**Kick-off: home gym**

Our dealers want one machine that lets a household train the whole body in a spare room or garage. It is a weight-stack home gym with cables and pulleys. It must offer an overhead pull, a pull from floor level, a seated chest press, a butterfly and a leg extension, plus an arm-curl support.

**Targets**
- Volume: 20,000 a year. It sells in the lower-middle price range, so cost decides most ties.
- Users: up to 120 kg.
- Full load: at least 500 N at the overhead handle and 1,000 N at the floor handle. Steps at the overhead handle are equal and no coarser than 70 N.
- Handle travel: at least 1 m overhead and 0.5 m at floor level.
- Chest press: at least 500 mm of stroke. Butterfly: at least 80° per arm. Leg extension: at least 90°.
- Seat height and backrest depth: at least 40 mm of adjustment each, without tools.
- Space at rest: 1.2 m wide, 1.9 m deep and 2.3 m high, for rooms with 2.4 m ceilings.
- Life: ten years, including 25,000 full-load strokes.
- The moving weights are screened from the user's side.
- Surroundings: indoors, with sweat and a damp garage in winter.

**Fits**
- Bars and straps are sold separately and hang on 8 mm snap hooks, overhead and at floor level.
- Two adults put the machine together at home with hand tools. No rigid piece is longer than 2.2 m or heavier than 25 kg.

**Making it**
We are an ordinary fitness-equipment maker. We have machining, sheet and tube work, welding and finishing in house. Regular suppliers cover castings, forgings, plastics, rubber, woodwork, upholstery, wire goods and catalogue hardware.

---

**Five exercises, one load**

The brief asks for 500 N overhead but 1,000 N at the floor. A separate stack for the legs would meet that directly, but it adds about 100 kg of weights and another set of guides. In this price range I share one stack and let the cables do the multiplying.

I choose ten weights of about 5.6 kg. Each step is 5.64 × 9.81 = 55 N and the full stack is 553 N. I allow about a sixth for cable friction, so the high cable is sized for 645 N.

One cable runs from the overhead handle to the stack, looping under a floating bracket on the way. The low cable pulls that bracket down, so the stack rises twice as far as the low handle moves and the handle feels 2 × 553 = 1,106 N. Tying the low cable one-for-one would leave only 553 N there. A third cable joins the two arms and lifts a second floating bracket in the low cable. The handle ends of the high and low cables each have a ball on a seat, and the arms rest on stops, so every idle end is anchored while another station works.

With friction the low cable sees 1,290 N. I use 3.2 mm 7x19 rope, coated to 5 mm, which breaks above 8.5 kN. The pulleys are 90 mm across with an 80 mm pitch diameter, 25 times the rope.

**Weights that are cheap to make**

Steel plates on the same 180 × 370 mm plan would be only 11 mm thick. That saves height I don't need: ten 44 mm weights still leave 1,297 mm of rise. I therefore blow-mould HDPE shells with 2 mm walls and pour in 5.3 kg of concrete. This asks for draft, round corners and a filling neck. The weights slide on two galvanised 25 mm tubes and rest on rubber bumpers.

A drilled selector tube hangs through the middle. A 10 mm pin passes under the chosen weight and through the selector. Turned down, its lug stands in a recess, so the pin can't walk out.

**A frame that leans**

The upright leans back 7°. At beam height that brings it 1,936 × sin 7° = 236 mm closer to the stack, so the rear pulley's axle sits 332 mm behind the upright instead of about 565 mm. The backrest gets its slope from the same lean.

Most frame members are 50 mm square or round S235 tube with 2 mm walls. The overhead pull bends the top beam at its front bolt by 645 N × 363 mm = 234 N m, about 50 MPa with the bolt holes taken out. In use I allow 1,335 N (136 kg) on the seat, to have margin over 120 kg. With the user at the middle of the seat, the front leg carries 787 N of that, 253 mm from the seat post. This puts 199 N m into the seat tube, its ends taken as hinged. The trade asks 2.5 × 1,177 = 2,943 N, which makes it 439 N m, and at the window for the seat post a 2 mm S235 wall would see 397 MPa. The seat tube is therefore S355 with a 3 mm wall: 439,000 / 1,440 = 305 MPa against 355, even if the welded-in socket carries nothing. That is for the middle of the seat: 100 mm further forward the front leg carries 2,943 × 406 / 519 = 2,302 N, and 2,302 × 253 / 1,440 = 404 MPa is too much. The tube must be strengthened at the window, or the socket and end joints shown to carry the rest.

The most heavily loaded joint is the upright's top plate, because the guides prop the beam while the cables bend the upright. In 6 mm S355 I estimate 300 MPa against a yield of 355, too thin a margin where a break could drop the load. It is therefore 8 mm, which gives 300 × (6 / 8)² = 169 MPa at the same moment. The stiffer plate draws somewhat more, so the joint is still to be tested.

Most pulleys run in slots through the tubes or in forks on the centre plane, which keeps the cables from twisting the frame. Crush sleeves stand round the frame's through bolts, so tightening doesn't dent the 2 mm walls.

**One pair of arms for press and butterfly**

Separate arms for each exercise would mean two more bent tubes, pads and handles. Instead each arm turns on its own bolt between two cross plates, and the whole group swings from the top beam. For the butterfly, two pins are parked in a stub on the upright. For the press, they drop through the plates and arms and lock them together. The price is moving two pins between exercises.

The handles hang 948 mm below the press pivot, so 36° gives 596 mm of stroke. The full stack starts the press at about 4 × 553 × 406/948 = 950 N. The cross plates and their tube are S355, and the pins are headed from boron steel and hardened.

**The leg lever has to hold still**

The low cable's ball sits on the leg lever, so the lever's rest anchors every other station. The cable pulls 335 mm below the pivot and the rest stands 139 mm below it: 1,290 × 335/139 = 3,100 N. A thick rubber buffer would give, and each millimetre there costs 2.4 mm of cable and nearly 5 mm of stack lift. The rest is a steel post with a 3 mm rubber cap.

**Settings, cushions and screens**

Seat and backrest posts slide in sockets, the curl post in the front leg. Each has three holes 25 mm apart. A screw knob passes through one of them, and its stem presses the post against the far wall to remove the play. A spring pin would be quicker but would leave the post loose.

Cushions are 12 mm plywood, foam and a stretched cover. The screens are 2 mm ABS sheet, cut flat and curved hot, since a mould almost 2 m long would cost far more.

**Making 20,000 a year**

- Straight tubes are sawn, drilled and slotted in jigs. Arms, handles and stabilizer are CNC-bent with holes clear of the bends. Frames are MIG-welded and powder-coated.
- Forks, lugs, tabs and guards are stamped, each from one thickness. Loose steel pieces are mostly zinc-plated.
- Pulleys are PA6, moulded round 6202 bearings: thirteen per machine justifies the tools. Their bushes are sintered and plug into the bearings, so each pulley goes in as one piece.
- Caps and knobs are injection-moulded, bumpers and foam pads compression-moulded.
- Fasteners, bearings and swaged cables are bought.

**Putting it together at home**

Frames, weights and cushions arrive made up. The foot plate is hinged to the base, then stabilizer, guides, upright, front leg and seat tube are bolted on. Bumpers, nine weights, selector and top weight go in before the top frame closes the guides. Leg lever, press frame and arms follow, then the cables with their pulleys, and last seats, rollers, curl pad and screens.

**Check against the brief**

- Volume: the processes suit it. Cost: not costed, so the price range isn't shown; parts and labour must be priced.
- User 120 kg: to be tested on the whole frame; by calculation the seat tube holds the 2,943 N that the trade asks, at 305 MPa against 355 without the socket, but only at the middle of the seat. Further forward it isn't shown.
- Load: met, 553 N overhead in 55 N steps, and 1,106 N at the floor.
- Handle travel: met, 1,297 and 648 mm.
- Press: met, 596 mm. Leg extension: met, 120°.
- Butterfly 80°: met only with the curl pad lifted out, at 90°. With it fitted the arms stop at 63°, which misses.
- Adjustment: met, 50 mm each.
- Space: met, about 1,050 wide, 1,660 deep and 2,076 mm high.
- Home assembly with hand tools: to be tested.
- Pieces: met. The longest is a 1,968 mm screen, and the heaviest frame is under 10 kg.
- Snap hooks: to be tested. The 12 mm eyes leave 4 mm round an 8 mm hook, since its nose may be thicker; 8.6 mm eyes would leave only 0.6 mm.
- Damp and sweat: to be tested. Most steel is painted or zinc-coated, but the pulley bushes are only blackened.
- Ten years and 25,000 full-load strokes: missed until the worst weld corner is stronger, and then to be tested. With a 6 mm top plate I estimate 35,000 at that corner, which is thin margin, and a few spots there and at the slots yield locally before they settle. A break could drop the load, so this corner must be strengthened, by an amount still to be worked out with the 8 mm plate.
- Screening: missed. The sheets cover the front corners but leave a 78 mm gap for the pin, and the rear is open. I estimate that 35 N at mid-height pushes a sheet onto the stack. A lid over the gap, a rear sheet that reaches round to the side sheets, and stiffer sides must keep hands and children away from the weights. How the lid opens for the pin, what carries the rear sheet and how stiff the sides must be are still to be worked out.

Other savings stay open. Weights and frame pivots have no separate bushes, so they will wear sooner; the life test must show whether they need them. Lever and press have no forward stop: if trials show that a user can overrun their 120° and 36°, stops must be added. The stack's top stop has no buffer, so a steel stud strikes the plastic rear pulley; rubber must go between them. I don't save on the bars that carry the leg rollers: 20 × 2 mm tubes would bend if a 120 kg user stood on one more than about 90 mm out from the leg (1,177 N × 92.6 mm / 464 mm³ = 235 MPa). To prevent that fall they are solid 20 mm S355 bars, bored only at their tips for the caps: at the end, 1,177 × 160 / 785 = 240 MPa against 345. On the lever's bar that load also puts 1,177 × (185 / 59 + 1/2) = 4,280 N on one of the two ears that hold the lever. There 4,280 × 76 / 1,250 = 260 MPa would be too much for S235, so the ears are S355 too, which yields at 355. But the flat ears touch the round leg only level with its axis, 101 mm from the pivot, where 4,280 × 101 / 1,250 = 346 MPa leaves too little margin. They must be made thicker or deeper.

The model that follows still lacks the stronger weld corner, the lid, the rear sheet, the stiffer sides, the stack's buffer and the stronger ears, and they hold up its release, as does the seat tube's window. Is lifting out the curl pad for the butterfly acceptable to you?

design.py (build123d, millimetres) builds the pieces and their assembly, and ends with product, the parts list, where each made piece names the folder of its shop programs. Its other words: bodies: what moves as one, the first standing still; joins: how the copies of a body hold; joints: a tree, each at 0 in the pose drawn; stops: copies that meet at the end of a range; cables: drawn only; order: each copy with the way it comes from, and how far; show: about six seconds of the product at work; carries: the load of its use; yearly: how many are made in a year; spec: the ratings, loads, sizes and flows of such a product. Part 1 of 3:

FILE: design.py
"""Home gym: one weight stack, worked through three cables from five stations."""

from collections import defaultdict
from contextlib import contextmanager
from functools import cache
from math import acos, atan2, ceil, cos, degrees, hypot, radians, sin, sqrt, tan

from build123d import *


SQUARE, ROUND, HEAVY_ROUND, STUB = (50, 50, 2), (50, 2), (50, 3), (38, 38, 2)
POST, SOCKET, SPINE = (40, 25, 2), (45, 30, 2.2), (20, 40, 2.5)
CURL_POST, BAR, ROLLER_BAR, BUMPER_POST = (45, 2), (25, 2), (20, 2), (42, 2)
SLEEVE, FOOT_SLEEVE, PIVOT_SLEEVE, ARM_SLEEVE = (14, 1.8), (16, 2), (14, 2), (16, 3)
KNUCKLE, BOLT_BUSHING = (20, 4.8), (24, 4.5)
HALF = SQUARE[0] / 2
THIN, PLATE, THICK, HEAVY = 2, 3, 4, 5
M4, M6, M8, M10, PILOT = 4.5, 6.6, 9, 11, 3.4  # clearance holes, and the pilot of a 4.2 tapping screw
AXLE_HOLE = 10.5  # a closer one, for the M10 axles
PIVOT_BORE, PIVOT_HOLE = 10.2, 10.3  # in the sleeves and in the plates that run on a plain 10 mm shank
PLAY, SNUG = 0.5, 0.2  # across a slip fit and a welded seat
SQUEEZE = 0.03  # soft caps and foam sleeves are moulded so much too tight for their tube
DRAFT = 1
LEAN = 7  # the upright leans back, the front leg forward, and the top beam rises by this angle
SIDES = (-1, 1)  # the user's right and left
X, Y, Z = Vector(1, 0, 0), Vector(0, 1, 0), Vector(0, 0, 1)
BOTTOM, TOP = (Align.CENTER, Align.CENTER, Align.MIN), (Align.CENTER, Align.CENTER, Align.MAX)
FORWARD, ACROSS = Rot(0, 90, 0), Rot(90, 0, 0)  # these lay a piece's Z along +x and along -y

# Base, stabilizer and foot plate
BASE_Z, BASE_START, BASE_LENGTH = PLATE + HALF, HALF + PLATE, 1340
DECK = BASE_Z + HALF
FOOT_TOP = DECK + HEAVY
UPRIGHT_X, LEG_X, FOOT_BOLT = 606, 1101, 47
STAB_MIDDLE, STAB_BEND, STAB_RADIUS, STAB_END = 230, 35, 150, 218
HINGE_X, HINGE_Z, FLOOR_TAB_X = 1311, PLATE + THICK + KNUCKLE[0] / 2, 1350
SLEEVE_LENGTH, KNUCKLE_LENGTH, FOOT_LIFT = 55, 30, 98.6
WAVE_GAP = 0.7  # at each end of the hinge's sleeve; a wave washer that is 2 high when free is squeezed into it
PIVOT_GAP = SLEEVE_LENGTH + 2 * PLAY
FOOT_PLATE = [(74, 0, 0), (74, 34, 5), (-7, 34, 2), (-7, 205, 20), (125, 198, 25), (222, 0, 400)]  # x, y, radius

# Upright, top beam and press arms; sizes run along the leaning upright and square to it
UPRIGHT = Pos(UPRIGHT_X, 0, FOOT_TOP) * Rot(0, -LEAN, 0)
UPRIGHT_LENGTH, TOP_PLATE, TOP_BOLT, CABLE_HOLE = 1903, 8, 57, 161
BEAM_Z, BEAM_REAR, BEAM_FRONT = UPRIGHT_LENGTH + TOP_PLATE + HALF, -400, 500
REAR_AXLE, TWIN_AXLE, FRONT_AXLE, KEEPER = -332, -160, 420, 49
KEEPERS, KEEPER_D = (TWIN_AXLE - KEEPER, TWIN_AXLE + KEEPER, FRONT_AXLE + KEEPER), 6
PRESS_X, PRESS_FORK, ARM_Z, ARM_Y = 310, (PIVOT_GAP, 138, HEAVY, 60), 1530, 118  # a fork: gap, reach, thickness, width
CROSS_GAP, CROSS_PLATE, LOCK_Y, STOP_Y, STOP_D = 67, (74, 304), 79, 87, 12
PRESS_TUBE_Z = ARM_Z - CROSS_GAP / 2 - 2 * THICK
PRESS_TUBE_LENGTH, TETHER_Z = BEAM_Z - PRESS_FORK[1] - PRESS_TUBE_Z, 1588
STUB_Z, PARK_X, CAP_WALL = 1535, (224, 250), 3
STUB_LENGTH = PRESS_X - 2 * HALF - CAP_WALL - PLATE
ARM_INNER, ARM_OUTER, ARM_DROP, ARM_BEND, ARM_RADIUS = 60, 375, 648, 70, 125
ARM_KNEE = 218
ARM_ELBOW = (ARM_OUTER - ARM_KNEE) * tan(radians(ARM_BEND))
ARM_PAD, ARM_PAD_AT = (100, 250), 180
HANDLE_Z, HANDLE_RADIUS, HANDLE_LEG = -542, 66, 160
HANDLE_END = ARM_OUTER + sqrt((HALF - ROUND[1]) ** 2 - (BAR[0] / 2) ** 2)
LUG_X, LUG_Y, LUG_GAP, STRAP_REACH, STRAP_GAP = 23, 85, 25, 30, 10.6
LUG_BACK, LUG_NOSE = 23, (14, 13, 12)  # from the lug's hole to the outside of its web; a corner of its nose: x, y, radius
PIN_D, PIN_LENGTH, PIN_HEAD, PIN_GRIP, PIN_COLLAR = 8, 90, (14, 4), (22, 11), 4
TETHER_BOW = (-60, 75, 15)  # from the press tube's axis: each tether is about 160 long, so that its pin lifts right out
PRESS_SWING, ARM_SWING, LEVER_SWING = 36, 90, 120

# Pulleys and cables
PULLEY_D, PITCH_R, CABLE_D, BALL_D = 90, 40, 5, 34
THICK_PULLEY, THIN_PULLEY, V_PULLEY, HUB = 22, 14, 28, (41, 14)
BEARING = (15, 35, 11)  # 6202
WIDE_HUB, NARROW_HUB, BUSH_D, BUSH_SPIGOT = 30, 16, 20, (BEARING[0] - 0.05, 5)  # a hub's width is over its two bushes
SHORT_SPACER, LONG_SPACER = HALF - NARROW_HUB, HALF - NARROW_HUB / 2
FORK_GAP, FORK_WIDTH = WIDE_HUB + PLAY, 50  # the axle's bolt draws the legs in on the hub
PULLEY_FORK, U_BRACKET, SLACK_HOLE = (FORK_GAP, 49.5, PLATE, FORK_WIDTH), (WIDE_HUB + THIN, 112, THICK, FORK_WIDTH), 22
GUARD_D, GUARD, TRAP_REACH, TRAP_WIDTH = 110, 1.5, 47, 22
SLOT, TWIN_SLOT, LEG_SLOT = (106, 26, 13), (104, 38, 10), (96, 24, 5)  # length, width, corner radius
SLOT_DROP = 12  # the lever's slot runs on so far, clear of the cable
BASE_AXLE_X, LOW_AXLE, U_AXLE, DOUBLE = 291, (507, 260), (191, 1745), (392, 486)
V_X, V_Y, V_Z, V_SPLAY, V_WING = -64, 42, 1493, 15, 18
HIGH_BALL, LOW_BALL, SWAGE = (44.5, -39.8), 48, 46  # from the front pulley's axle; along the cable from the lever's pulley
STUD_LENGTH, LOW_STUD_OUT, HIGH_STUD_OUT = 45, 20, 21  # the studs and the U bracket's second hole take up 76 of high cable, or let out 27

# Weight stack
GUIDE_Y, GUIDE_TOP, LOCK_HOLE = 58, 1950, 600  # the hole takes a lock pin, which like bar, strap and chain is a loose extra
GUIDE_FOOT = BASE_Z - HALF + SQUARE[2]
WEIGHT, WEIGHT_CORNER, WEIGHT_WALL, WEIGHTS, PINNED = (180, 370, 44), 20, 2, 10, 6
STACK_Z, GROOVE, NECK, PARTING = 135, 14, (24, 8), 22
WEIGHT_PLAY, SETTING_GAP = 2, 0.03  # across the guides and the selector, and round the concrete
STACK_TOP = STACK_Z + WEIGHTS * WEIGHT[2]
WEIGHT_PIN_D, WEIGHT_PIN, SELECTOR_TAIL, INSERT_LENGTH = 10, (130, 15, 20), 20, 18
PIN_X, PIN_LUG = WEIGHT[0] / 2 + 18, (3, 14)  # the pin's bend; a spring pin stands out of its shank as a lug
PIN_LUG_X = (BAR[0] + PIN_LUG[0]) / 2 + SNUG - PIN_X
LUG_GROOVE, TOP_RECESS, LUG_RECESS = (6, 5), 40, (44, 19)  # the lug goes in along the groove and turns up into the recess
SELECTOR_LENGTH = STACK_TOP - STACK_Z + SELECTOR_TAIL
SHIELD = [(18, 112), (42, 120), (66, 112), (66, 150), (42, 168), (18, 150)]
DIMPLES, POCKET, STACK_RISE = [(62, 38), (56, 84)], (3, 20), 1297  # a pocket: depth, slope

# Shrouds: plan of the sheet's middle line; the supports lie outside it and the tabs inside
SHROUD_X, SHROUD_Y, SHROUD_RADIUS, SHROUD_INNER, SHROUD_REAR = 119, 203, 65, 40, 36
SHROUD_Z, SHROUD_HEIGHT, SUPPORT_WIDTH, TAB_WIDTH = 989, 1968, 50, 44
SHROUD_ENDS = [end * (SHROUD_HEIGHT - SUPPORT_WIDTH) / 2 for end in SIDES]
SCREW_X, SCREW_Y, SCREW_PITCH = 46, 64, 30
SCORE_ANGLE, SCORE_Z, SCORE = 13, 25, (1670, 0.5, 0.3)  # a line down the outside: length, width, depth

# Front leg, leg lever and seats
LEG = Pos(LEG_X, 0, FOOT_TOP) * Rot(0, LEAN, 0)
LEG_LENGTH, LEG_AXLE, LEG_ROLLER, LEG_KNOB, EAR_Z, EAR_REACH = 588, 213, 479, 554, 558, 101
LEVER = Pos((LEG * Pos(EAR_REACH, 0, EAR_Z)).position)
LEVER_TOP, LEVER_LENGTH, LEVER_AXLE, LEVER_ROLLER = 36, 482, 301, 360  # the last two down from the pivot
LEG_PULLEY, LEVER_PULLEY = LEG * Pos(0, 0, LEG_AXLE) * ACROSS, LEVER * Pos(0, 0, -LEVER_AXLE) * ACROSS
LOW_SLOPE = X.get_angle(LEVER_PULLEY.position - LEG_PULLEY.position)
BALL_SEAT = Rot(0, 0, LOW_SLOPE) * Pos(LOW_BALL, -PITCH_R)  # in line with the cable
CHEEK_RADIUS, CHEEK_CHIN, LEG_KEEPER, BUMPER_AT = 54, (56, 50), 52, 406
CHEEK_ROOT = sqrt(HALF**2 - (LEG_SLOT[1] / 2) ** 2)
BUMPER = Pos((LEG * Pos(0, 0, BUMPER_AT)).position) * FORWARD
BUMPER_REACH = LEVER.position.X - HALF - CAP_WALL - PLATE - BUMPER.position.X  # from the leg's axis to the post's end
BUMPER_LENGTH = BUMPER_REACH - 10
ROLLER, ROLLER_SPAN, ROLLER_BORE = (90, 160), 370, 25  # the bars are bored so deep at each tip
SEAT_TUBE_Z, SEAT_JOINT, UPRIGHT_BOLT, LEG_BOLT, SADDLE_WRAP = 385, 326, 48, 43, 140
SEAT_TUBE_X = (UPRIGHT * Pos(HALF + PLATE, 0, SEAT_JOINT)).position.X
COPE_AT = LEG_X + (SEAT_TUBE_Z - FOOT_TOP) * tan(radians(LEAN)) - SEAT_TUBE_X
SEAT_POST_X, BACK_POST_Z, SOCKET_LENGTH, SETTING = 860, 828, 60, 25
POST_TAIL, POST_RISE, RAIL_LENGTH, SPINE_LENGTH = 56, 63, 260, 400
SEAT_X, CURL_TOP, CURL_FOOT, CURL_MITRE = 900, 822, 438, 30
CURL_DEPTH = LEG_LENGTH - CURL_FOOT
CURL_NOTCH = (2 * (LEG_ROLLER + ROLLER_BAR[0] / 2 - CURL_FOOT), 21, 10.5)
KNOB_D, KNOB_HEIGHT, KNOB_SKIRT, KNOB_GRIP, KNOB_TURNS = 52, 29, 16, 20, 48
KNOB_STEM, NUT_COLLAR = 15, 10.5  # the stem passes the near wall; the far wall centres a DIN 929 nut

# Cushions: half outline (x, y, radius), thickness, half seam from its tip, rows of screws
BOARD, COVER, WRAP, SCREW_ROW = 12, 1, 22, 60
EDGE, SEAM = 12, (5, 2)
SEAT = ([(-206, 0, 450), (-170, 150, 25), (20, 182, 900), (188, 180, 25), (194, 0, 1500)], 58,
        [(-145, 0, 30), (-50, 97, 460), (120, 162, 0)], (-100, 100))
BACKREST = ([(-328, 0, 350), (-306, 110, 25), (-130, 130, 800), (32, 132, 60), (80, 161, 40), (190, 164, 500),
             (310, 144, 25), (332, 0, 500)], 55, [(140, 0, 42), (12, 98, 400), (-150, 124, 0)], (-170, 170))
CURL_PAD = ([(-192, 0, 0), (-172, 266, 0), (106, 218, 0), (132, 0, 0)], 68,
            [(56, 0, 45), (-31, 127, 540), (-165, 208, 0)], (0,))
CURL_ROLL = (33, 22)  # radii of its upper and lower end
CURL_BACK = [(-170, 0, 1000), (-150, 260, 35), (94, 218, 35), (122, 0, 800)]


def cross(z, way, d, depth=2 * HALF, start=HALF):
    """A hole across a tube, z along it: (mouth, way, diameter, depth)."""
    return Z * z - way * start, way, d, depth


def sleeve_hole(middle, way=X, sleeve=SLEEVE):
    """Lets a crush sleeve in through one wall"""
    return middle - way * HALF, way, sleeve[0] + 0.25, 2 * SQUARE[2]


def knob_holes(z, way, far=NUT_COLLAR, half=HALF):
    """For a knob that goes in along way."""
    return [cross(z, way, KNOB_STEM + 1, 4, half), cross(z, way, far, 2 * half, half)]


CRUSH_SLEEVE = SQUARE[0] - SQUARE[2]
SLEEVE_HOLE, ARM_SLEEVE_HOLE, ARM_SLEEVE_LENGTH = SLEEVE[0] + 0.25, ARM_SLEEVE[0] + 0.25, CROSS_GAP - 2
SOCKET_WINDOW = (SOCKET[0] + SNUG, SOCKET[1] + SNUG, 4)
CARRIAGE_BOLTS = [x + end * FOOT_BOLT for x in (UPRIGHT_X, LEG_X) for end in SIDES]
BASE_HOLES = [*(cross(x - BASE_START, X, 8.6) for x in CARRIAGE_BOLTS),
              *(sleeve_hole(Z * (x - BASE_START), X, FOOT_SLEEVE) for x in CARRIAGE_BOLTS),
              (Vector(BASE_Z - HINGE_Z, -HALF, HINGE_X - BASE_START), Y, SLEEVE_HOLE, 2 * HALF)]
NECK_HOLE, SEAT_TUBE_LENGTH, CROSS_PIN, KNOB_BOLT = 8.8, COPE_AT - 6, 60, (8, 80)
STAB_HOLES = [*((Vector(0, y, HALF), -Z, BAR[0] + PLAY, 10) for y in (-GUIDE_Y, 0, GUIDE_Y)),
              *((Vector(HALF, y, 0), -X, M10, 2 * HALF) for y in (-GUIDE_Y, GUIDE_Y)),
              *(sleeve_hole(Y * side * GUIDE_Y) for side in SIDES)]
UPRIGHT_HOLES = [cross(CABLE_HOLE, X, 25), *knob_holes(BACK_POST_Z, -Y),
                 *(cross(SEAT_JOINT + end * UPRIGHT_BOLT, X, M8) for end in SIDES),
                 *(sleeve_hole(Z * (SEAT_JOINT + end * UPRIGHT_BOLT)) for end in SIDES)]
BEAM_HOLES = [*(cross(x - BEAM_REAR, Y, SLEEVE_HOLE) for x in (REAR_AXLE, TWIN_AXLE, FRONT_AXLE, PRESS_X)),
              *(cross(x - BEAM_REAR, Y, KEEPER_D + SNUG) for x in KEEPERS),
              *(cross(end * TOP_BOLT - BEAM_REAR, X, M10) for end in SIDES),
              *(sleeve_hole(Z * (end * TOP_BOLT - BEAM_REAR)) for end in SIDES)]
BEAM_WINDOWS = [(x - BEAM_REAR, *slot) for x, slot in ((REAR_AXLE, SLOT), (TWIN_AXLE, TWIN_SLOT), (FRONT_AXLE, SLOT))]
STUB_HOLES = [cross(x - HALF, X, PIN_D + PLAY, STUB[0], STUB[0] / 2) for x in PARK_X]
PRESS_TUBE_HOLES = [cross(TETHER_Z - PRESS_TUBE_Z, Y * side, PILOT, 2 * ROUND[1]) for side in SIDES]
HANDLE_ENDS = [HANDLE_Z + end * HANDLE_RADIUS for end in SIDES]
ARM_HOLES = [(Vector(0, 0, HALF), -Z, ARM_SLEEVE_HOLE, 2 * HALF), (Vector(LOCK_Y - ARM_Y, 0, HALF), -Z, M8, 2 * HALF),
             *((Vector(ARM_OUTER - HALF, 0, z), X, BAR[0] + PLAY, 12) for z in HANDLE_ENDS),
             *((Vector(ARM_OUTER + HALF, 0, z), -X, M10, 10) for z in HANDLE_ENDS)]
BUMPER_HOLES = [cross(BUMPER_REACH, X.rotate(Axis.Y, LEAN), ROUND[0], 60, 30)]
LEG_HOLES = [cross(LEG_AXLE, Y, SLEEVE_HOLE), cross(LEG_ROLLER, Y, ROLLER_BAR[0] + PLAY), *knob_holes(LEG_KNOB, X),
             cross(LEG_AXLE - LEG_KEEPER, Y, KEEPER_D + SNUG), *(cross(SEAT_JOINT + end * LEG_BOLT, X, M8) for end in SIDES),
             *(sleeve_hole(Z * (SEAT_JOINT + end * LEG_BOLT), -X) for end in SIDES)]
LEVER_PIVOT = LEVER_LENGTH - LEVER_TOP
LEVER_HOLES = [cross(LEVER_PIVOT, Y, SLEEVE_HOLE), cross(LEVER_PIVOT - LEVER_AXLE, Y, SLEEVE_HOLE),
               cross(LEVER_PIVOT - LEVER_ROLLER, Y, ROLLER_BAR[0] + 0.25)]
SEAT_TUBE_HOLES = [*knob_holes(SEAT_POST_X - SEAT_TUBE_X, -Y),
                   cross(COPE_AT, -X.rotate(Axis.Y, LEAN), ROUND[0] + 2 * PLATE, 64, 32)]
UPRIGHT_WINDOWS, SEAT_TUBE_WINDOWS = [(BACK_POST_Z, *SOCKET_WINDOW)], [(SEAT_POST_X - SEAT_TUBE_X, *SOCKET_WINDOW)]
LEG_WINDOWS = [(LEG_AXLE, *LEG_SLOT)]
LEVER_WINDOWS = [(LEVER_PIVOT - LEVER_AXLE - SLOT_DROP / 2, LEG_SLOT[0] + SLOT_DROP, *LEG_SLOT[1:])]
SADDLE_HOLES = [cross(end * LEG_BOLT, -X, M8, 2 * PLATE, HALF + PLATE) for end in SIDES]
SOCKET_HOLES = knob_holes(SOCKET_LENGTH / 2, -Y, M8, SOCKET[1] / 2)
PIVOT_SLEEVE_HOLES, ARM_SLEEVE_HOLES = ([(Z * 0, Z, PIVOT_BORE, length)] for length in (SLEEVE_LENGTH, ARM_SLEEVE_LENGTH))
WEIGHT_PIN_HOLES = [(Vector(PIN_LUG_X, 0, WEIGHT_PIN_D / 2), -Z, PIN_LUG[0], WEIGHT_PIN_D)]
POST_HOLES = [cross(POST_TAIL - PLAY / 2 + k * SETTING, Y, 8 + PLAY, POST[1], POST[1] / 2) for k in (-1, 0, 1)]
CURL_HOLES = [cross(LEG_KNOB - CURL_FOOT - PLAY / 2 - k * SETTING, X, 8 + PLAY, CURL_POST[0], CURL_POST[0] / 2) for k in range(3)]
GUIDE_HOLES = [cross(z - GUIDE_FOOT, X, d, BAR[0], BAR[0] / 2) for z, d in ((BASE_Z, SLEEVE[0] + 2 * PLAY), (LOCK_HOLE, M6))]
SELECTOR_HOLES = [cross(SELECTOR_TAIL + GROOVE / 2 + k * WEIGHT[2], X, WEIGHT_PIN_D + (2 * PLAY if k < WEIGHTS - 1 else SNUG),
                        BAR[0], BAR[0] / 2) for k in range(WEIGHTS)]

# Formed strips: corners (x, y, radius) of the middle line
TRAP_LINE = [(TRAP_WIDTH / 2, 0, 0), (-TRAP_REACH, 0, 1.5 * THIN), (-TRAP_REACH, 28, 0)]
GUIDE_BRACKET_LINE = [(-20, PLATE / 2, 0), (21, PLATE / 2, 1.5 * PLATE), (21, -37, 0)]
EAR_ROOT, EAR_OUT = HALF + PLATE / 2, (PIVOT_GAP + PLATE) / 2
EAR_LINE = [(-12, EAR_ROOT, 0), (25, EAR_ROOT, 1.5 * PLATE), (55, EAR_OUT, 1.5 * PLATE), (EAR_REACH + FORK_WIDTH / 2, EAR_OUT, 0)]
V_WAY = X.rotate(Axis.Z, V_SPLAY)
V_BACK = -HALF - HEAVY / 2
V_HALF = [(V_X - V_WING * V_WAY.X, V_Y - V_WING * V_WAY.Y, 0), (V_BACK, V_Y + (V_BACK - V_X) * tan(radians(V_SPLAY)), 2.5 * HEAVY)]
V_LINE = [*V_HALF, *((x, -y, r) for x, y, r in V_HALF[::-1])]
STRAP_R = (STRAP_GAP + THIN) / 2
STRAP_LINE = [(STRAP_REACH + 12, STRAP_R, 0), (-STRAP_R, STRAP_R, STRAP_R), (-STRAP_R, -STRAP_R, STRAP_R), (STRAP_REACH + 12, -STRAP_R, 0)]
TAB_ROOT = HALF + THIN / 2 * sin(radians(45))
TAB_LINE = [(SHROUD_X - THIN - 29, TAB_ROOT, 0), (SHROUD_X - THIN, TAB_ROOT + 29, 1.5 * THIN), (SHROUD_X - THIN, SCREW_Y + 10, 0)]
SHROUD_LINE = [(SHROUD_X - 12, SHROUD_INNER, 0), (SHROUD_X, SHROUD_INNER, 3), (SHROUD_X, SHROUD_Y, SHROUD_RADIUS), (SHROUD_REAR, SHROUD_Y, 0)]
SUPPORT_LINE = [(SHROUD_X + THIN, SHROUD_INNER, 0), (SHROUD_X + THIN, SHROUD_Y + THIN, SHROUD_RADIUS + THIN), (SHROUD_REAR, SHROUD_Y + THIN, 0)]
LUG_FOLD, LUG_MID, LUG_FLAT = LUG_BACK - 2 * PLATE, (LUG_GAP + PLATE) / 2, LUG_GAP / 2 - PLATE
LUG_LINE = [(LUG_FOLD, LUG_MID, 0), *((LUG_BACK - PLATE / 2, -end * LUG_MID, 1.5 * PLATE) for end in SIDES), (LUG_FOLD, -LUG_MID, 0)]
# and the corner radii at their two ends
EAR_ENDS, TRAP_ENDS, STRAP_ENDS = (3, FORK_WIDTH / 2), (TRAP_WIDTH / 2, 3), [(LUG_GAP - 1) / 2] * 2
V_ENDS, TAB_ENDS, SUPPORT_ENDS = (5, 5), (0, 3), (2, 2)

# A cheek of the arm lug, from fold to fold; cheeks and folds each end where they meet the arm
LUG_ROOT, FOLD_ROOT = (sqrt(HALF**2 - z**2) - LUG_Y for z in (LUG_GAP / 2, LUG_FLAT))
LUG_CHEEK = [(FOLD_ROOT, LUG_FOLD, 0), (LUG_ROOT, LUG_FOLD - PLATE, 2), (LUG_ROOT, -LUG_BACK, 2),
             (LUG_NOSE[0], -LUG_NOSE[1], LUG_NOSE[2]), LUG_NOSE, (0, LUG_NOSE[1], 1.5), (0, LUG_FOLD, 0)]


def fork_line(gap, reach, thickness, width):
    """A U whose axle lies along Y through the origin, with its floor toward -X."""
    y, x = (gap + thickness) / 2, thickness / 2 - reach
    return [(width / 2, y, 0), (x, y, 1.5 * thickness), (x, -y, 1.5 * thickness), (width / 2, -y, 0)]


def screw_holes(d, levels=(0,), outer=True):
    """Holes of the shroud screws: a pair at the front face and a pair at the side."""
    heights = [z + end * SCREW_PITCH / 2 for z in levels for end in SIDES]
    return [*((Vector(SHROUD_X + 5, SCREW_Y, z), -X, d, 10) for z in heights),
            *((Vector(SCREW_X, SHROUD_Y + 5, z), -Y, d, 10) for z in heights if outer)]

# ---- Features that many pieces share


def rounded(corners, close=False):
    """A line through corners (x, y, radius)."""
    points = [Vector(x, y) for x, y, _ in corners]
    runs = []
    for k, (point, (*_, radius)) in enumerate(zip(points, corners)):
        back, on = ((points[(k + step) % len(points)] - point).normalized() if radius else X for step in SIDES)
        reach = radius / tan(radians(back.get_angle(on)) / 2) if radius else 0
        runs.append((point + back * reach, point + on * reach, -back))
    with BuildLine() as line:
        for k, (start, end, heading) in enumerate(runs):
            if (k or close) and (start - runs[k - 1][1]).length > 1e-6:
                Line(runs[k - 1][1], start)
            if (end - start).length > 1e-6:
                TangentArc(start, end, tangent=heading)
    return line.wire()


def mirrored(half):
    """The face whose half outline is given, from the X axis round to the X axis."""
    return Face(rounded([*half, *((x, -y, r) for x, y, r in half[-2:0:-1])], close=True))


def outline(stock, grow=0):
    """The outside of a tube's section, grown all round."""
    with BuildSketch() as face:
        if len(stock) == 2:
            Circle(stock[0] / 2 + grow)
        else:
            RectangleRounded(stock[0] + 2 * grow, stock[1] + 2 * grow, max(2 * stock[2] + grow, 0.8))
    return face.sketch


def section(stock):
    return outline(stock) - outline(stock, -stock[-1])


def drill(holes):
    for mouth, way, d, depth in holes:
        with Locations(Plane(mouth + way * depth / 2, z_dir=way)):
            Cylinder(d / 2, depth + 2, mode=Mode.SUBTRACT)


def straight_tube(stock, length, holes=(), windows=(), mitres=(0, 0), window_plane=Plane.ZY):
    """Tube along Z, with mitred ends, cross holes, and windows (z, length, width, radius) through both walls."""
    with BuildPart() as tube:
        with BuildSketch(Plane.XY.offset(-HALF)):
            add(section(stock))
        extrude(amount=length + 2 * HALF)
        split(bisect_by=Plane(origin=(0, 0, 0), z_dir=Z.rotate(Axis.Y, -mitres[0])), keep=Keep.TOP)
        split(bisect_by=Plane(origin=(0, 0, length), z_dir=Z.rotate(Axis.Y, -mitres[1])), keep=Keep.BOTTOM)
        for z, *size in windows:
            with BuildSketch(window_plane), Locations((z, 0)):
                SlotOverall(*size[:2]) if 2 * size[2] == size[1] else RectangleRounded(*size)
            extrude(amount=2 * HALF, both=True, mode=Mode.SUBTRACT)
        drill(holes)
    return tube.part


def bent_tube(stock, path, holes=(), toward=Z):
    with BuildPart() as tube:
        with BuildSketch(Plane(path @ 0, x_dir=toward, z_dir=path % 0)):
            add(section(stock))
        sweep(path=path)
        drill(holes)
    return tube.part


def flat_plate(length, width, thickness, corner=3, hole=0, spots=()):
    with BuildPart() as plate:
        with BuildSketch():
            RectangleRounded(length, width, corner)
            if hole:
                with Locations(*spots):
                    Circle(hole / 2, mode=Mode.SUBTRACT)
        extrude(amount=thickness)
    return plate.part


def formed_strip(line, thickness, width, holes=(), corners=(0, 0)):
    """Strip folded along its middle line in XY, with the corners of its two ends rounded."""
    path = rounded(line)
    with BuildPart() as strip:
        with BuildSketch(Plane(path @ 0, x_dir=Z, z_dir=path % 0)):
            Rectangle(width, thickness)
        sweep(path=path)
        for end, radius in enumerate(corners):
            if radius:
                with BuildSketch(Plane(path @ end, x_dir=(path % end) * (1 - 2 * end), z_dir=(path % end).cross(Z))):
                    Rectangle(2 * radius, width)
                    with Locations((radius, width / 2 - radius), (radius, radius - width / 2)):
                        Circle(radius, mode=Mode.SUBTRACT)
                    if width > 2 * radius:
                        Rectangle(2 * radius, width - 2 * radius, align=(Align.MIN, Align.CENTER), mode=Mode.SUBTRACT)
                extrude(amount=thickness, both=True, mode=Mode.SUBTRACT)
        drill(holes)
    return strip.part


def turned(profile):
    """A round piece from its half section (radius, z)."""
    with BuildPart() as piece:
        with BuildSketch(Plane.XZ):
            Polygon(*profile, align=None)
        revolve(axis=Axis.Z)
    return piece.part


def rod(d, length, edge=0):
    with BuildPart() as piece:
        Cylinder(d / 2, length)
        if edge:
            chamfer(piece.edges().filter_by(GeomType.CIRCLE), edge)
    return piece.part


# ---- Tubes


def make_base_tube():
    with BuildPart() as tube:
        add(straight_tube(SQUARE, BASE_LENGTH, BASE_HOLES))
        with Locations(*((0, 0, x - BASE_START) for x in CARRIAGE_BOLTS)):  # square for the bolts' necks
            Box(2 * HALF, NECK_HOLE, NECK_HOLE, mode=Mode.SUBTRACT)
    return tube.part


def stabilizer_path():
    apex = STAB_MIDDLE / 2 + STAB_RADIUS * tan(radians(STAB_BEND / 2))
    end = Y * apex + Y.rotate(Axis.Z, STAB_BEND) * (STAB_END + apex - STAB_MIDDLE / 2)
    return rounded([(end.X, -end.Y, 0), (0, -apex, STAB_RADIUS), (0, apex, STAB_RADIUS), (end.X, end.Y, 0)])


def make_stabilizer():
    return bent_tube(SQUARE, stabilizer_path(), STAB_HOLES)


def make_upright():
    return straight_tube(SQUARE, UPRIGHT_LENGTH, UPRIGHT_HOLES, UPRIGHT_WINDOWS, (-LEAN, 0))


def make_top_beam():
    return straight_tube(SQUARE, BEAM_FRONT - BEAM_REAR, BEAM_HOLES, BEAM_WINDOWS)


def make_stub():
    return straight_tube(STUB, STUB_LENGTH, STUB_HOLES)


def make_press_tube():
    return straight_tube(ROUND, PRESS_TUBE_LENGTH, PRESS_TUBE_HOLES)


def arm_path():
    corners = [(-ARM_INNER, 0, 0), (ARM_KNEE, 0, ARM_RADIUS), (ARM_OUTER, -ARM_ELBOW, ARM_RADIUS), (ARM_OUTER, -ARM_DROP, 0)]
    return ACROSS * rounded(corners)


def make_arm():
    return bent_tube(ROUND, arm_path(), ARM_HOLES, Y)


def handle_path():
    with BuildLine(Plane.XZ) as path:
        Line((0, HANDLE_RADIUS), (-HANDLE_LEG, HANDLE_RADIUS))
        CenterArc((-HANDLE_LEG, 0), HANDLE_RADIUS, 90, 180)
        Line((-HANDLE_LEG, -HANDLE_RADIUS), (0, -HANDLE_RADIUS))
    return path.wire()


def make_handle():
    return bent_tube(BAR, handle_path(), toward=Y)


def make_front_leg():
    return straight_tube(ROUND, LEG_LENGTH, LEG_HOLES, LEG_WINDOWS, (LEAN, 0))


def make_leg_lever():
    return straight_tube(ROUND, LEVER_LENGTH, LEVER_HOLES, LEVER_WINDOWS)


def make_seat_tube():
    return straight_tube(HEAVY_ROUND, SEAT_TUBE_LENGTH, SEAT_TUBE_HOLES, SEAT_TUBE_WINDOWS, (LEAN, 0))


def make_socket():
    return straight_tube(SOCKET, SOCKET_LENGTH, SOCKET_HOLES)


def make_sliding_post():
    return straight_tube(POST, POST_TAIL + POST_RISE, POST_HOLES)


def make_seat_rail():
    return straight_tube(POST, RAIL_LENGTH)


def make_backrest_spine():
    return straight_tube(SPINE, SPINE_LENGTH)


def make_curl_post():
    return straight_tube(CURL_POST, CURL_TOP - CURL_FOOT, CURL_HOLES, [(0, *CURL_NOTCH)], (0, -CURL_MITRE), Plane.ZX)


def make_guide():
    return straight_tube(BAR, GUIDE_TOP - GUIDE_FOOT, GUIDE_HOLES)


def make_selector():
    return straight_tube(BAR, SELECTOR_LENGTH, SELECTOR_HOLES)


def make_pivot_sleeve():
    return straight_tube(PIVOT_SLEEVE, SLEEVE_LENGTH, PIVOT_SLEEVE_HOLES)


def make_arm_sleeve():
    """Nearly as long as the gap between the cross plates, so that its bolt works in shear."""
    return straight_tube(ARM_SLEEVE, ARM_SLEEVE_LENGTH, ARM_SLEEVE_HOLES)


def make_knuckle():
    return straight_tube(KNUCKLE, KNUCKLE_LENGTH)


def make_short_spacer():
    return straight_tube(SLEEVE, SHORT_SPACER)


def make_long_spacer():
    return straight_tube(SLEEVE, LONG_SPACER)


def make_crush_sleeve():
    """Carries a through bolt's clamp across a tube."""
    return straight_tube(SLEEVE, CRUSH_SLEEVE)


def make_foot_sleeve():
    """A crush sleeve that is wide enough for a bolt's square neck."""
    return straight_tube(FOOT_SLEEVE, CRUSH_SLEEVE)


def make_bolt_bushing():
    """Under the head of an arm's carriage bolt; it takes up the spare length of the neck."""
    return straight_tube(BOLT_BUSHING, THICK)


def make_bumper_post():
    """The leg lever's rest, which anchors the low cable: steel up to a thin rubber cap."""
    return straight_tube(BUMPER_POST, BUMPER_LENGTH, BUMPER_HOLES)


# ---- Rods, pins and inserts


def make_keeper_pin():
    return rod(KEEPER_D, 2 * HALF)


def make_stop_rod():
    return rod(STOP_D, CROSS_GAP)


def make_cross_pin():
    return rod(WEIGHT_PIN_D, CROSS_PIN)


def make_roller_bar():
    """Solid, since a user may stand on it; only its tips are bored, for the caps."""
    d, wall = ROLLER_BAR
    with BuildPart() as bar:
        Cylinder(d / 2, ROLLER_SPAN, align=BOTTOM)
        drill([(Z * 0, Z, d - 2 * wall, ROLLER_BORE), (Z * ROLLER_SPAN, -Z, d - 2 * wall, ROLLER_BORE)])
    return bar.part


def weight_pin_path():
    shank, radius, leg = WEIGHT_PIN
    return ACROSS * rounded([(-shank - radius, 0, 0), (0, 0, radius), (0, -radius - leg, 0)])


def make_weight_pin():
    path = weight_pin_path()
    with BuildPart() as pin:
        with BuildSketch(Plane(path @ 0, z_dir=X)):
            Circle(WEIGHT_PIN_D / 2)
        sweep(path=path)
        ends = pin.faces().filter_by(GeomType.PLANE)
        chamfer([edge for end in ends for edge in end.edges()], 1)
        drill(WEIGHT_PIN_HOLES)
    return pin.part


def arm_pin_profile():
    r, (head, high) = PIN_D / 2, PIN_HEAD
    return [(0, -PIN_LENGTH), (r - 1, -PIN_LENGTH), (r, 2 - PIN_LENGTH), (r, 0), (head / 2, 0), (head / 2, high - 1.5), (2, high), (0, high)]


def make_arm_pin():
    return turned(arm_pin_profile())


INSERT_D = BAR[0] - 2 * BAR[1] - SNUG
TUBE_THREAD, SELECTOR_THREAD = (10, 1.5), (12, 1.75)


def threaded_insert(thread):
    """Welded into the end of a 25 mm tube and dressed flush"""
    r = INSERT_D / 2
    return turned([(thread / 2, 0), (r, 0), (r, 1 - INSERT_LENGTH), (r - 1, -INSERT_LENGTH), (thread / 2, -INSERT_LENGTH)])


def make_tube_insert():
    return threaded_insert(TUBE_THREAD[0])


def make_guide_insert():
    return threaded_insert(TUBE_THREAD[0])


def make_selector_insert():
    return threaded_insert(SELECTOR_THREAD[0])


def hub_bush(hub):
    """Plugs into the bearing and bears on its inner ring at z = 0, so that a pulley goes in as one piece"""
    bore, (spigot, long), collar = PIVOT_HOLE / 2, BUSH_SPIGOT, (hub - BEARING[2]) / 2
    return turned([(bore, -long), (spigot / 2, -long), (spigot / 2, 0), (BUSH_D / 2, 0), (BUSH_D / 2, collar), (bore, collar)])


def make_wide_bush():
    return hub_bush(WIDE_HUB)


def make_narrow_bush():
    return hub_bush(NARROW_HUB)


# ---- Stampings


def make_base_flange():
    """It reaches down to the floor and carries the stack's weight there"""
    return flat_plate(DECK, 2 * GUIDE_Y + 36, PLATE, 3, M10, [(DECK / 2 - BASE_Z, side * GUIDE_Y) for side in SIDES])


def make_floor_tab():
    return flat_plate(40, 100, PLATE)


def make_frame_foot():
    return flat_plate(2 * FOOT_BOLT + 28, 2 * HALF, HEAVY, 3, M8, [(-FOOT_BOLT, 0), (FOOT_BOLT, 0)])


def make_top_plate():
    return flat_plate(2 * TOP_BOLT + 36, 2 * HALF, TOP_PLATE, 3, M10, [(-TOP_BOLT, 0), (TOP_BOLT, 0)])


def make_seat_flange():
    return flat_plate(2 * UPRIGHT_BOLT + 34, 2 * HALF, PLATE, 3, M8, [(-UPRIGHT_BOLT, 0), (UPRIGHT_BOLT, 0)])


def make_stub_plate():
    return flat_plate(STUB[0] - 2, STUB[1] - 2, PLATE, 4)


def make_bumper_plate():
    return ring(M4, BUMPER_POST[0] - 2, PLATE)  # the hole vents the post


def make_v_gusset():
    """One above and one below the V bracket tie its wings together"""
    with BuildPart() as gusset:
        extrude(Face(rounded([(x, y, radius or 5) for x, y, radius in V_LINE], close=True)), PLATE, dir=Z)
    return gusset.part


def make_cushion_plate():
    return flat_plate(60, 2 * SCREW_ROW + 30, HEAVY, 5, M6, [(0, -SCREW_ROW), (0, SCREW_ROW)])


def make_curl_plate():
    return flat_plate(110, 2 * SCREW_ROW + 30, HEAVY, 10, M6, [(0, -SCREW_ROW), (0, SCREW_ROW)])


SIDE_TAB_X = sqrt((STAB_RADIUS + HALF) ** 2 - (SHROUD_Y - 1.5 * THIN - STAB_MIDDLE / 2) ** 2) - STAB_RADIUS
SIDE_TAB = SCREW_X + 10 - SIDE_TAB_X


def make_side_tab():
    return flat_plate(SIDE_TAB, TAB_WIDTH, THIN, 2, PILOT, [(SIDE_TAB / 2 - 10, end * SCREW_PITCH / 2) for end in SIDES])


def make_shroud_clamp():
    return flat_plate(14, TAB_WIDTH, THICK, 2, 4, [(0, end * SCREW_PITCH / 2) for end in SIDES])  # tapped M4


def make_foot_plate():
    with BuildPart() as plate:
        extrude(mirrored(FOOT_PLATE), THICK, dir=Z)
    return plate.part


def cross_plate(square):
    with BuildPart() as plate:
        with BuildSketch():
            SlotOverall(CROSS_PLATE[1], CROSS_PLATE[0], rotation=90)
            Circle((ROUND[0] + SNUG) / 2, mode=Mode.SUBTRACT)
            with Locations((0, -LOCK_Y), (0, LOCK_Y)):
                Circle(M8 / 2, mode=Mode.SUBTRACT)
            with Locations((0, -ARM_Y), (0, ARM_Y)):  # square for a carriage bolt's neck, or round for its shank
                if square:
                    RectangleRounded(10.6, 10.6, 0.5, mode=Mode.SUBTRACT)
                else:
                    Circle(PIVOT_HOLE / 2, mode=Mode.SUBTRACT)
        extrude(amount=THICK)
    return plate.part


def make_cross_plate():
    return cross_plate(square=True)


def make_lower_cross_plate():
    return cross_plate(square=False)


def make_arm_lug():
    """A channel, open toward the stub: the press tilts the cable across the cheeks."""
    with BuildPart() as lug:
        with BuildSketch(*(Plane.XY.offset(end * LUG_MID) for end in SIDES)):
            add(Face(rounded(LUG_CHEEK, close=True)))
            Circle(AXLE_HOLE / 2, mode=Mode.SUBTRACT)
        extrude(amount=PLATE / 2, both=True)
        with Locations(Plane.YZ.offset(FOLD_ROOT / 2)):
            add(formed_strip(LUG_LINE, PLATE, -FOLD_ROOT))
        drill([(Vector(-LUG_Y, 0, 0), Y, ROUND[0], LUG_BACK)])
    return lug.part

def make_pulley_cheek():
    """One of the pair behind the upright that carry the low pulley."""
    x, z = LOW_AXLE
    edge = [UPRIGHT_X - x - HALF / cos(radians(LEAN)) - (z + up - FOOT_TOP) * tan(radians(LEAN)) for up in (-50, 42)]
    with BuildPart() as cheek:
        with BuildSketch():
            add(Face(rounded([(-50, -50, 3), (edge[0], -50, 2), (edge[1], 42, 2), (-50, 42, 3)], close=True)))
            Circle(AXLE_HOLE / 2, mode=Mode.SUBTRACT)
        extrude(amount=PLATE)
    return cheek.part


def make_slot_cheek():
    """Stands on the edge of a pulley slot in round tube."""
    with BuildPart() as cheek:
        with BuildSketch() as face:
            Circle(CHEEK_RADIUS)
            split(bisect_by=Plane.YZ.offset(CHEEK_ROOT))
            fillet(face.vertices().group_by(Axis.X)[0], 2)
        extrude(amount=PLATE)
    return cheek.part

def make_ball_cheek():
    """The lever's front pair: a notch above a chin cups the low ball, square to the cable's pull."""
    with BuildPart() as cheek:
        with BuildSketch() as face:
            Circle(CHEEK_RADIUS)
            with Locations((0, BALL_SEAT.position.Y)):
                Rectangle(CHEEK_CHIN[0], CHEEK_CHIN[1] + BALL_SEAT.position.Y, align=(Align.MIN, Align.MAX))
            with Locations(BALL_SEAT):
                Circle(sqrt(BALL_D**2 - LEG_SLOT[1] ** 2) / 2, mode=Mode.SUBTRACT)
            split(bisect_by=Plane.YZ.offset(CHEEK_ROOT))
            fillet(face.vertices(), 2)
        extrude(amount=THICK)
    return cheek.part


def guard(behind):
    """Steel, since the axle's bolt clamps through it."""
    with BuildPart() as piece:
        with BuildSketch() as face:
            Circle(GUARD_D / 2)
            if behind:
                split(bisect_by=Plane.YZ.offset(-behind))
                fillet(face.vertices().group_by(Axis.X)[0], 4)
            Circle(AXLE_HOLE / 2, mode=Mode.SUBTRACT)
        extrude(amount=GUARD)
    return piece.part


def make_half_guard():
    return guard(12)


def make_full_guard():
    return guard(0)


def fork(size, holes=(), axle=AXLE_HOLE):
    *_, thickness, width = size
    return formed_strip(fork_line(*size), thickness, width, [cross(0, Y, axle, 80, 40), *holes], [width / 2] * 2)


def make_pulley_fork():
    return fork(PULLEY_FORK)


def make_press_fork():
    return fork(PRESS_FORK, axle=PIVOT_HOLE)


def make_u_bracket():
    return fork(U_BRACKET, [(Vector(-SLACK_HOLE, -40, 0), Y, AXLE_HOLE, 80), (X * -U_BRACKET[1], X, M8, THICK)])


def make_lever_ear():
    return formed_strip(EAR_LINE, PLATE, FORK_WIDTH, [(Vector(EAR_REACH, PIVOT_GAP / 2), Y, PIVOT_HOLE, PLATE)], EAR_ENDS)


def make_cable_trap():
    return formed_strip(TRAP_LINE, THIN, TRAP_WIDTH, [cross(0, Y, AXLE_HOLE, THIN, THIN / 2)], TRAP_ENDS)


def make_cable_strap():
    return formed_strip(STRAP_LINE, THIN, LUG_GAP - 1, [(Vector(STRAP_REACH, -10, 0), Y, 8.4, 20)], STRAP_ENDS)


def make_guide_bracket():
    return formed_strip(GUIDE_BRACKET_LINE, PLATE, 2 * (GUIDE_Y - HALF), [(Z * 0, Y, M10, PLATE)])


def make_v_bracket():
    ways = [Y.rotate(Axis.Z, side * V_SPLAY) for side in SIDES]
    holes = [(Vector(V_X, side * V_Y) - way * HEAVY, way, AXLE_HOLE, 2 * HEAVY) for side, way in zip(SIDES, ways)]
    return formed_strip(V_LINE, HEAVY, FORK_WIDTH, holes, V_ENDS)


def make_saddle():
    with BuildPart() as saddle:
        with BuildSketch(Plane.XZ.rotated((0, 0, -SADDLE_WRAP / 2))), Locations((HALF + PLATE / 2, 0)):
            Rectangle(PLATE, 2 * LEG_BOLT + 28)
        revolve(axis=Axis.Z, revolution_arc=SADDLE_WRAP)
        drill(SADDLE_HOLES)
    return saddle.part


def make_shroud_tab():
    return formed_strip(TAB_LINE, THIN, TAB_WIDTH, screw_holes(PILOT, outer=False), TAB_ENDS)


def make_shroud_support():
    return formed_strip(SUPPORT_LINE, THIN, SUPPORT_WIDTH, screw_holes(M4), SUPPORT_ENDS)


SCORE_WAY = X.rotate(Axis.Z, SCORE_ANGLE)
SCORE_AT = Vector(SHROUD_X - SHROUD_RADIUS, SHROUD_Y - SHROUD_RADIUS) + SCORE_WAY * (SHROUD_RADIUS + THIN / 2)


def shroud(side):
    with BuildPart() as sheet:
        add(formed_strip(SHROUD_LINE, THIN, SHROUD_HEIGHT, screw_holes(M6, SHROUD_ENDS)))  # wide holes, for the frame's tolerance
        with BuildSketch(Plane(SCORE_AT + Z * side * SCORE_Z, x_dir=Z, z_dir=SCORE_WAY)):
            Rectangle(*SCORE[:2])
        extrude(amount=SCORE[2], both=True, mode=Mode.SUBTRACT)
    return sheet.part


def make_left_shroud():
    return shroud(1)


def make_right_shroud():
    return shroud(-1)


# ---- Mouldings


def pulley(width):
    """Ribbed sheave, moulded round its bearing."""
    r, w, root = PULLEY_D / 2, width / 2, PITCH_R - CABLE_D / 2
    hub, long, seat = HUB[0] / 2, HUB[1] / 2, BEARING[1] / 2
    side = [(hub - 0.2, long), (hub, 1.5), (root - 3.2, 1.5), (root - 3, 3.5), (r - 2.5, w), (r - 0.1, w), (r - 0.1, w - 2.5)]
    with BuildPart() as sheave:
        add(turned([(1, long), *side, *((x, -z) for x, z in side[::-1]), (1, -long)]))
        with BuildSketch(), PolarLocations((hub + root) / 2, 8):
            Rectangle(root - hub + 4, 2)
        extrude(amount=long - 2.5, both=True, taper=DRAFT)
        with BuildSketch(Plane.XZ):
            corner = (root, 2.7 * tan(radians(45) - atan2(w - 4.5, r - root) / 2), 2.6)
            add(mirrored([(r + 1, 0, 0), (r + 1, w - 2.2, 0), (r - 0.5, w - 2.2, 0), corner, (root, 0, 0)]))
        revolve(axis=Axis.Z, mode=Mode.SUBTRACT)
        Cylinder(seat - 2, width, mode=Mode.SUBTRACT)
        Cylinder(seat, BEARING[2], mode=Mode.SUBTRACT)
    return sheave.part


def make_thick_pulley():
    return pulley(THICK_PULLEY)


def make_thin_pulley():
    return pulley(THIN_PULLEY)


def make_v_pulley():
    return pulley(V_PULLEY)


def inner_cap(stock, flange=0, wall=2, depth=12):
    with BuildPart() as cap:
        extrude(outline(stock, flange), CAP_WALL, dir=Z)
        chamfer(cap.edges().group_by(Axis.Z)[-1], 1)
        extrude(outline(stock, SQUEEZE * min(stock[:-1]) / 2 - stock[-1]), -depth, taper=DRAFT)
        with BuildSketch(Plane.XY.offset(-depth)):
            add(outline(stock, -stock[-1] - wall))
        extrude(amount=depth, taper=DRAFT, mode=Mode.SUBTRACT)
    return cap.part


def make_round_cap():
    return inner_cap(ROUND)


def make_square_cap():
    return inner_cap(SQUARE)


def make_post_cap():
    """Its flange also stops a post against its socket."""
    return inner_cap(POST, flange=2)


def make_spine_cap():
    return inner_cap(SPINE)


def make_weight_plug():
    return inner_cap((NECK[0], WEIGHT_WALL), depth=NECK[1])


def make_roller_cap():
    with BuildPart() as cap:
        add(inner_cap(ROLLER_BAR, wall=3, depth=ROLLER_BORE))
        add(turned([(9, 0), (32, 0), (32, 2), (28, 4.5), (14, 4.5), (13, CAP_WALL), (9, CAP_WALL)]))
    return cap.part


def make_selector_tip():
    """Leads the selector back into the stack"""
    r, plug = BAR[0] / 2, (1 + SQUEEZE) * BAR[0] / 2 - BAR[1]
    return turned([(0, 14), (5, 14), (r, 2), (r, 0), (plug, 0), (plug - 0.2, -10), (plug - 2, -10), (plug - 2.3, 2), (3.5, 11.5), (0, 11.5)])


def outer_cap(stock, depth):
    """A cup over the tube's end, which bears on z = 0."""
    with BuildPart() as cap:
        with BuildSketch(Plane.XY.offset(-depth)):
            add(outline(stock, CAP_WALL))
        extrude(amount=depth + CAP_WALL, taper=DRAFT)
        fillet(cap.edges().group_by(Axis.Z)[-1], 2)
        extrude(outline(stock, -SQUEEZE * stock[0] / 2), -depth, taper=-DRAFT, mode=Mode.SUBTRACT)
    return cap.part


def make_foot_cap():
    return outer_cap(SQUARE, 42)


def make_stub_cap():
    return outer_cap(STUB, 16)


def make_arm_bushing():
    """Saddle between the arm and a cross plate, hollow over the sleeve's weld."""
    top, bore = CROSS_GAP / 2 - 0.4, ARM_SLEEVE_HOLE / 2 + 0.1
    with BuildPart() as bushing:
        add(turned([(bore, top), (18, top), (17.7, 16), (15.5, 16), (15.2, top - 3), (bore, top - 3)]))
        Cylinder(HALF, 4 * HALF, rotation=(0, 90, 0), mode=Mode.SUBTRACT)
    return bushing.part


def knob(post):
    """Six lobes, cored from below and moulded over the head of an M8 bolt. The stem runs on past the frame's face, at z = 0, and bears on the post."""
    stem, end = KNOB_STEM / 2, post / 2 - HALF
    with BuildPart() as piece:
        for inset, top, mode in ((0, KNOB_HEIGHT, Mode.ADD), (2.5, KNOB_HEIGHT - 3, Mode.SUBTRACT)):
            for z, r in ((KNOB_SKIRT, KNOB_D / 2 - inset), (top, KNOB_D / 2 - inset - 0.4)):
                with BuildSketch(Plane.XY.offset(z)):
                    star = [X.rotate(Axis.Z, 30 * k) * (r - 6 if k % 2 else r + 2.5) for k in range(12)]
                    add(Face(rounded([(point.X, point.Y, 6) for point in star], close=True)))
            loft(mode=mode)
        add(turned([(0, end), (stem - 0.2, end), (stem + 0.4, KNOB_GRIP - 3), (10, KNOB_GRIP - 1), (10.2, KNOB_HEIGHT - 2), (0, KNOB_HEIGHT - 2)]))
        add(Pos(0, 0, KNOB_GRIP) * hex_bolt(*KNOB_BOLT), mode=Mode.SUBTRACT)
    return piece.part


def make_knob():
    return knob(CURL_POST[0])


def make_long_knob():
    return knob(POST[1])


def make_pin_grip():
    r, top = PIN_GRIP[0] / 2, PIN_GRIP[1] - PIN_COLLAR
    with BuildPart() as grip:
        add(turned([(0, -PIN_COLLAR), (r, -PIN_COLLAR), (r - 0.2, top - 1.5), (r - 1.7, top), (0, top)]))
        add(make_arm_pin(), mode=Mode.SUBTRACT)
    return grip.part


def make_stack_bumper():
    high, bore = STACK_Z - DECK, BAR[0] / 2 + PLAY
    return turned([(bore, 0), (25, 0), (23.5, high - 2), (21.5, high), (bore + 0.8, high)])


def make_leg_bumper():
    return outer_cap(BUMPER_POST, 12)


def foam_sleeve(size, bore):
    with BuildPart() as sleeve:
        Cylinder(size[0] / 2, size[1], align=BOTTOM)
        fillet(sleeve.edges().filter_by(GeomType.CIRCLE), 11)
        Hole((1 - SQUEEZE) * bore / 2)
    return sleeve.part


def make_arm_pad():
    return foam_sleeve(ARM_PAD, ROUND[0])


def make_leg_roller():
    return foam_sleeve(ROLLER, ROLLER_BAR[0])


@cache
def weight_body(inset):
    """The outside of a weight, or what lies so far inside it."""
    x, y, high = WEIGHT[0] / 2, WEIGHT[1] / 2, WEIGHT[2]
    plan = mirrored([(x, 0, 0), (x, y - WEIGHT_CORNER, 14), (x - WEIGHT_CORNER, y, 14), (WEIGHT_CORNER - x, y, 14), (-x, y - WEIGHT_CORNER, 14), (-x, 0, 0)])
    r = (BAR[0] + WEIGHT_PLAY) / 2 + inset
    with BuildPart() as body:
        with BuildSketch(Plane.XY.offset(PARTING)) as face:
            add(plan)
            if inset:
                offset(amount=-inset)
        extrude(amount=high - PARTING - inset, taper=DRAFT)
        extrude(face.sketch, PARTING - inset, dir=-Z, taper=DRAFT)
        chamfer(body.edges().group_by(Axis.Z)[-1], 7 - 0.6 * inset)
        fillet(body.edges().group_by(Axis.Z)[0], 4 - inset)
        with Locations(Plane.XZ * Pos(0, PARTING, -y - NECK[1])):  # filling neck
            neck, flare = NECK[0] / 2 - inset, NECK[1] - 1 + 0.4 * inset
            add(turned([(0, 0), (neck, 0), (neck, flare), (neck + 4, flare + 4), (0, flare + 4)]))
        with Locations((0, -GUIDE_Y), (0, GUIDE_Y)):
            add(turned([(0, 0), (r + 0.8, 0), (r, PARTING), (r + 0.6, high - 6 - 0.4 * inset), (r + 6.6 + 0.4 * inset, high), (0, high)]), mode=Mode.SUBTRACT)
        wide, roof, top, floor = LUG_RECESS[0] / 2 + inset, LUG_RECESS[1] + inset, TOP_RECESS / 2 + inset, high - LUG_GROOVE[1] - inset
        with BuildSketch(Plane.XZ):  # the selector's hole, recessed at both ends
            add(Face(rounded([(0, 0, 0), (wide + 0.6, 0, 0), (wide, roof, 2 + inset), (r + 0.1, roof, 0), (r, PARTING, 0), (r + 0.5, floor - 1, 0),
                              (top, floor - 1, 2 + inset), (top + 1, high, 0), (0, high, 0)], close=True)))
        revolve(axis=Axis.Z, mode=Mode.SUBTRACT)
        with BuildSketch(Plane.YZ):  # grooves: below for the weight pin, above for its lug
            half, narrow = GROOVE / 2 + inset, LUG_GROOVE[0] / 2 + 0.7 * inset
            for side in ([(half + 8, -1, 0), (half + 8, inset, 0), (half + 0.6, inset, 4 - inset), (half, GROOVE + inset, half - 0.5)],
                         [(narrow, floor, 1.5 + inset), (narrow + 2 + inset / 3, high + 1, 0)]):
                add(Face(rounded([*side, *((-u, v, r) for u, v, r in side[::-1])], close=True)))
        extrude(amount=x + 1, both=True, mode=Mode.SUBTRACT)
        with BuildSketch(Plane.XY.offset(high)):  # shallow pockets that stiffen the top
            add(Face(rounded([(*corner, 4) for corner in SHIELD], close=True)))
            with Locations(*DIMPLES):
                Circle(9)
            if inset:
                offset(amount=inset / cos(radians(POCKET[1])))
            mirror(about=Plane.XZ)
            mirror(about=Plane.YZ)
        pockets = extrude(amount=-POCKET[0] - inset, taper=POCKET[1], mode=Mode.PRIVATE)
        add([pocket.fillet(1 + inset, pocket.edges().group_by(Axis.Z)[0]) for pocket in pockets.solids()], mode=Mode.SUBTRACT)
    return body.part


def make_weight_shell():
    with BuildPart() as shell:
        add(weight_body(0))
        add(weight_body(WEIGHT_WALL), mode=Mode.SUBTRACT)
    return shell.part


def make_weight_filling():
    with BuildPart() as filling:  # it shrinks a little from the shell as it sets
        add(weight_body(WEIGHT_WALL + SETTING_GAP))
        split(bisect_by=Plane.XZ.offset(WEIGHT_WALL + 1 - WEIGHT[1] / 2))
    return filling.part


# ---- Cushions: a board, foam round it, and a cover stapled behind; z = 0 is the board's back


def cushion_plan(cushion, inset):
    with BuildSketch() as plan:
        add(mirrored(CURL_BACK if cushion is CURL_PAD else cushion[0]))
        if inset:
            offset(amount=-inset)
    return plan.sketch
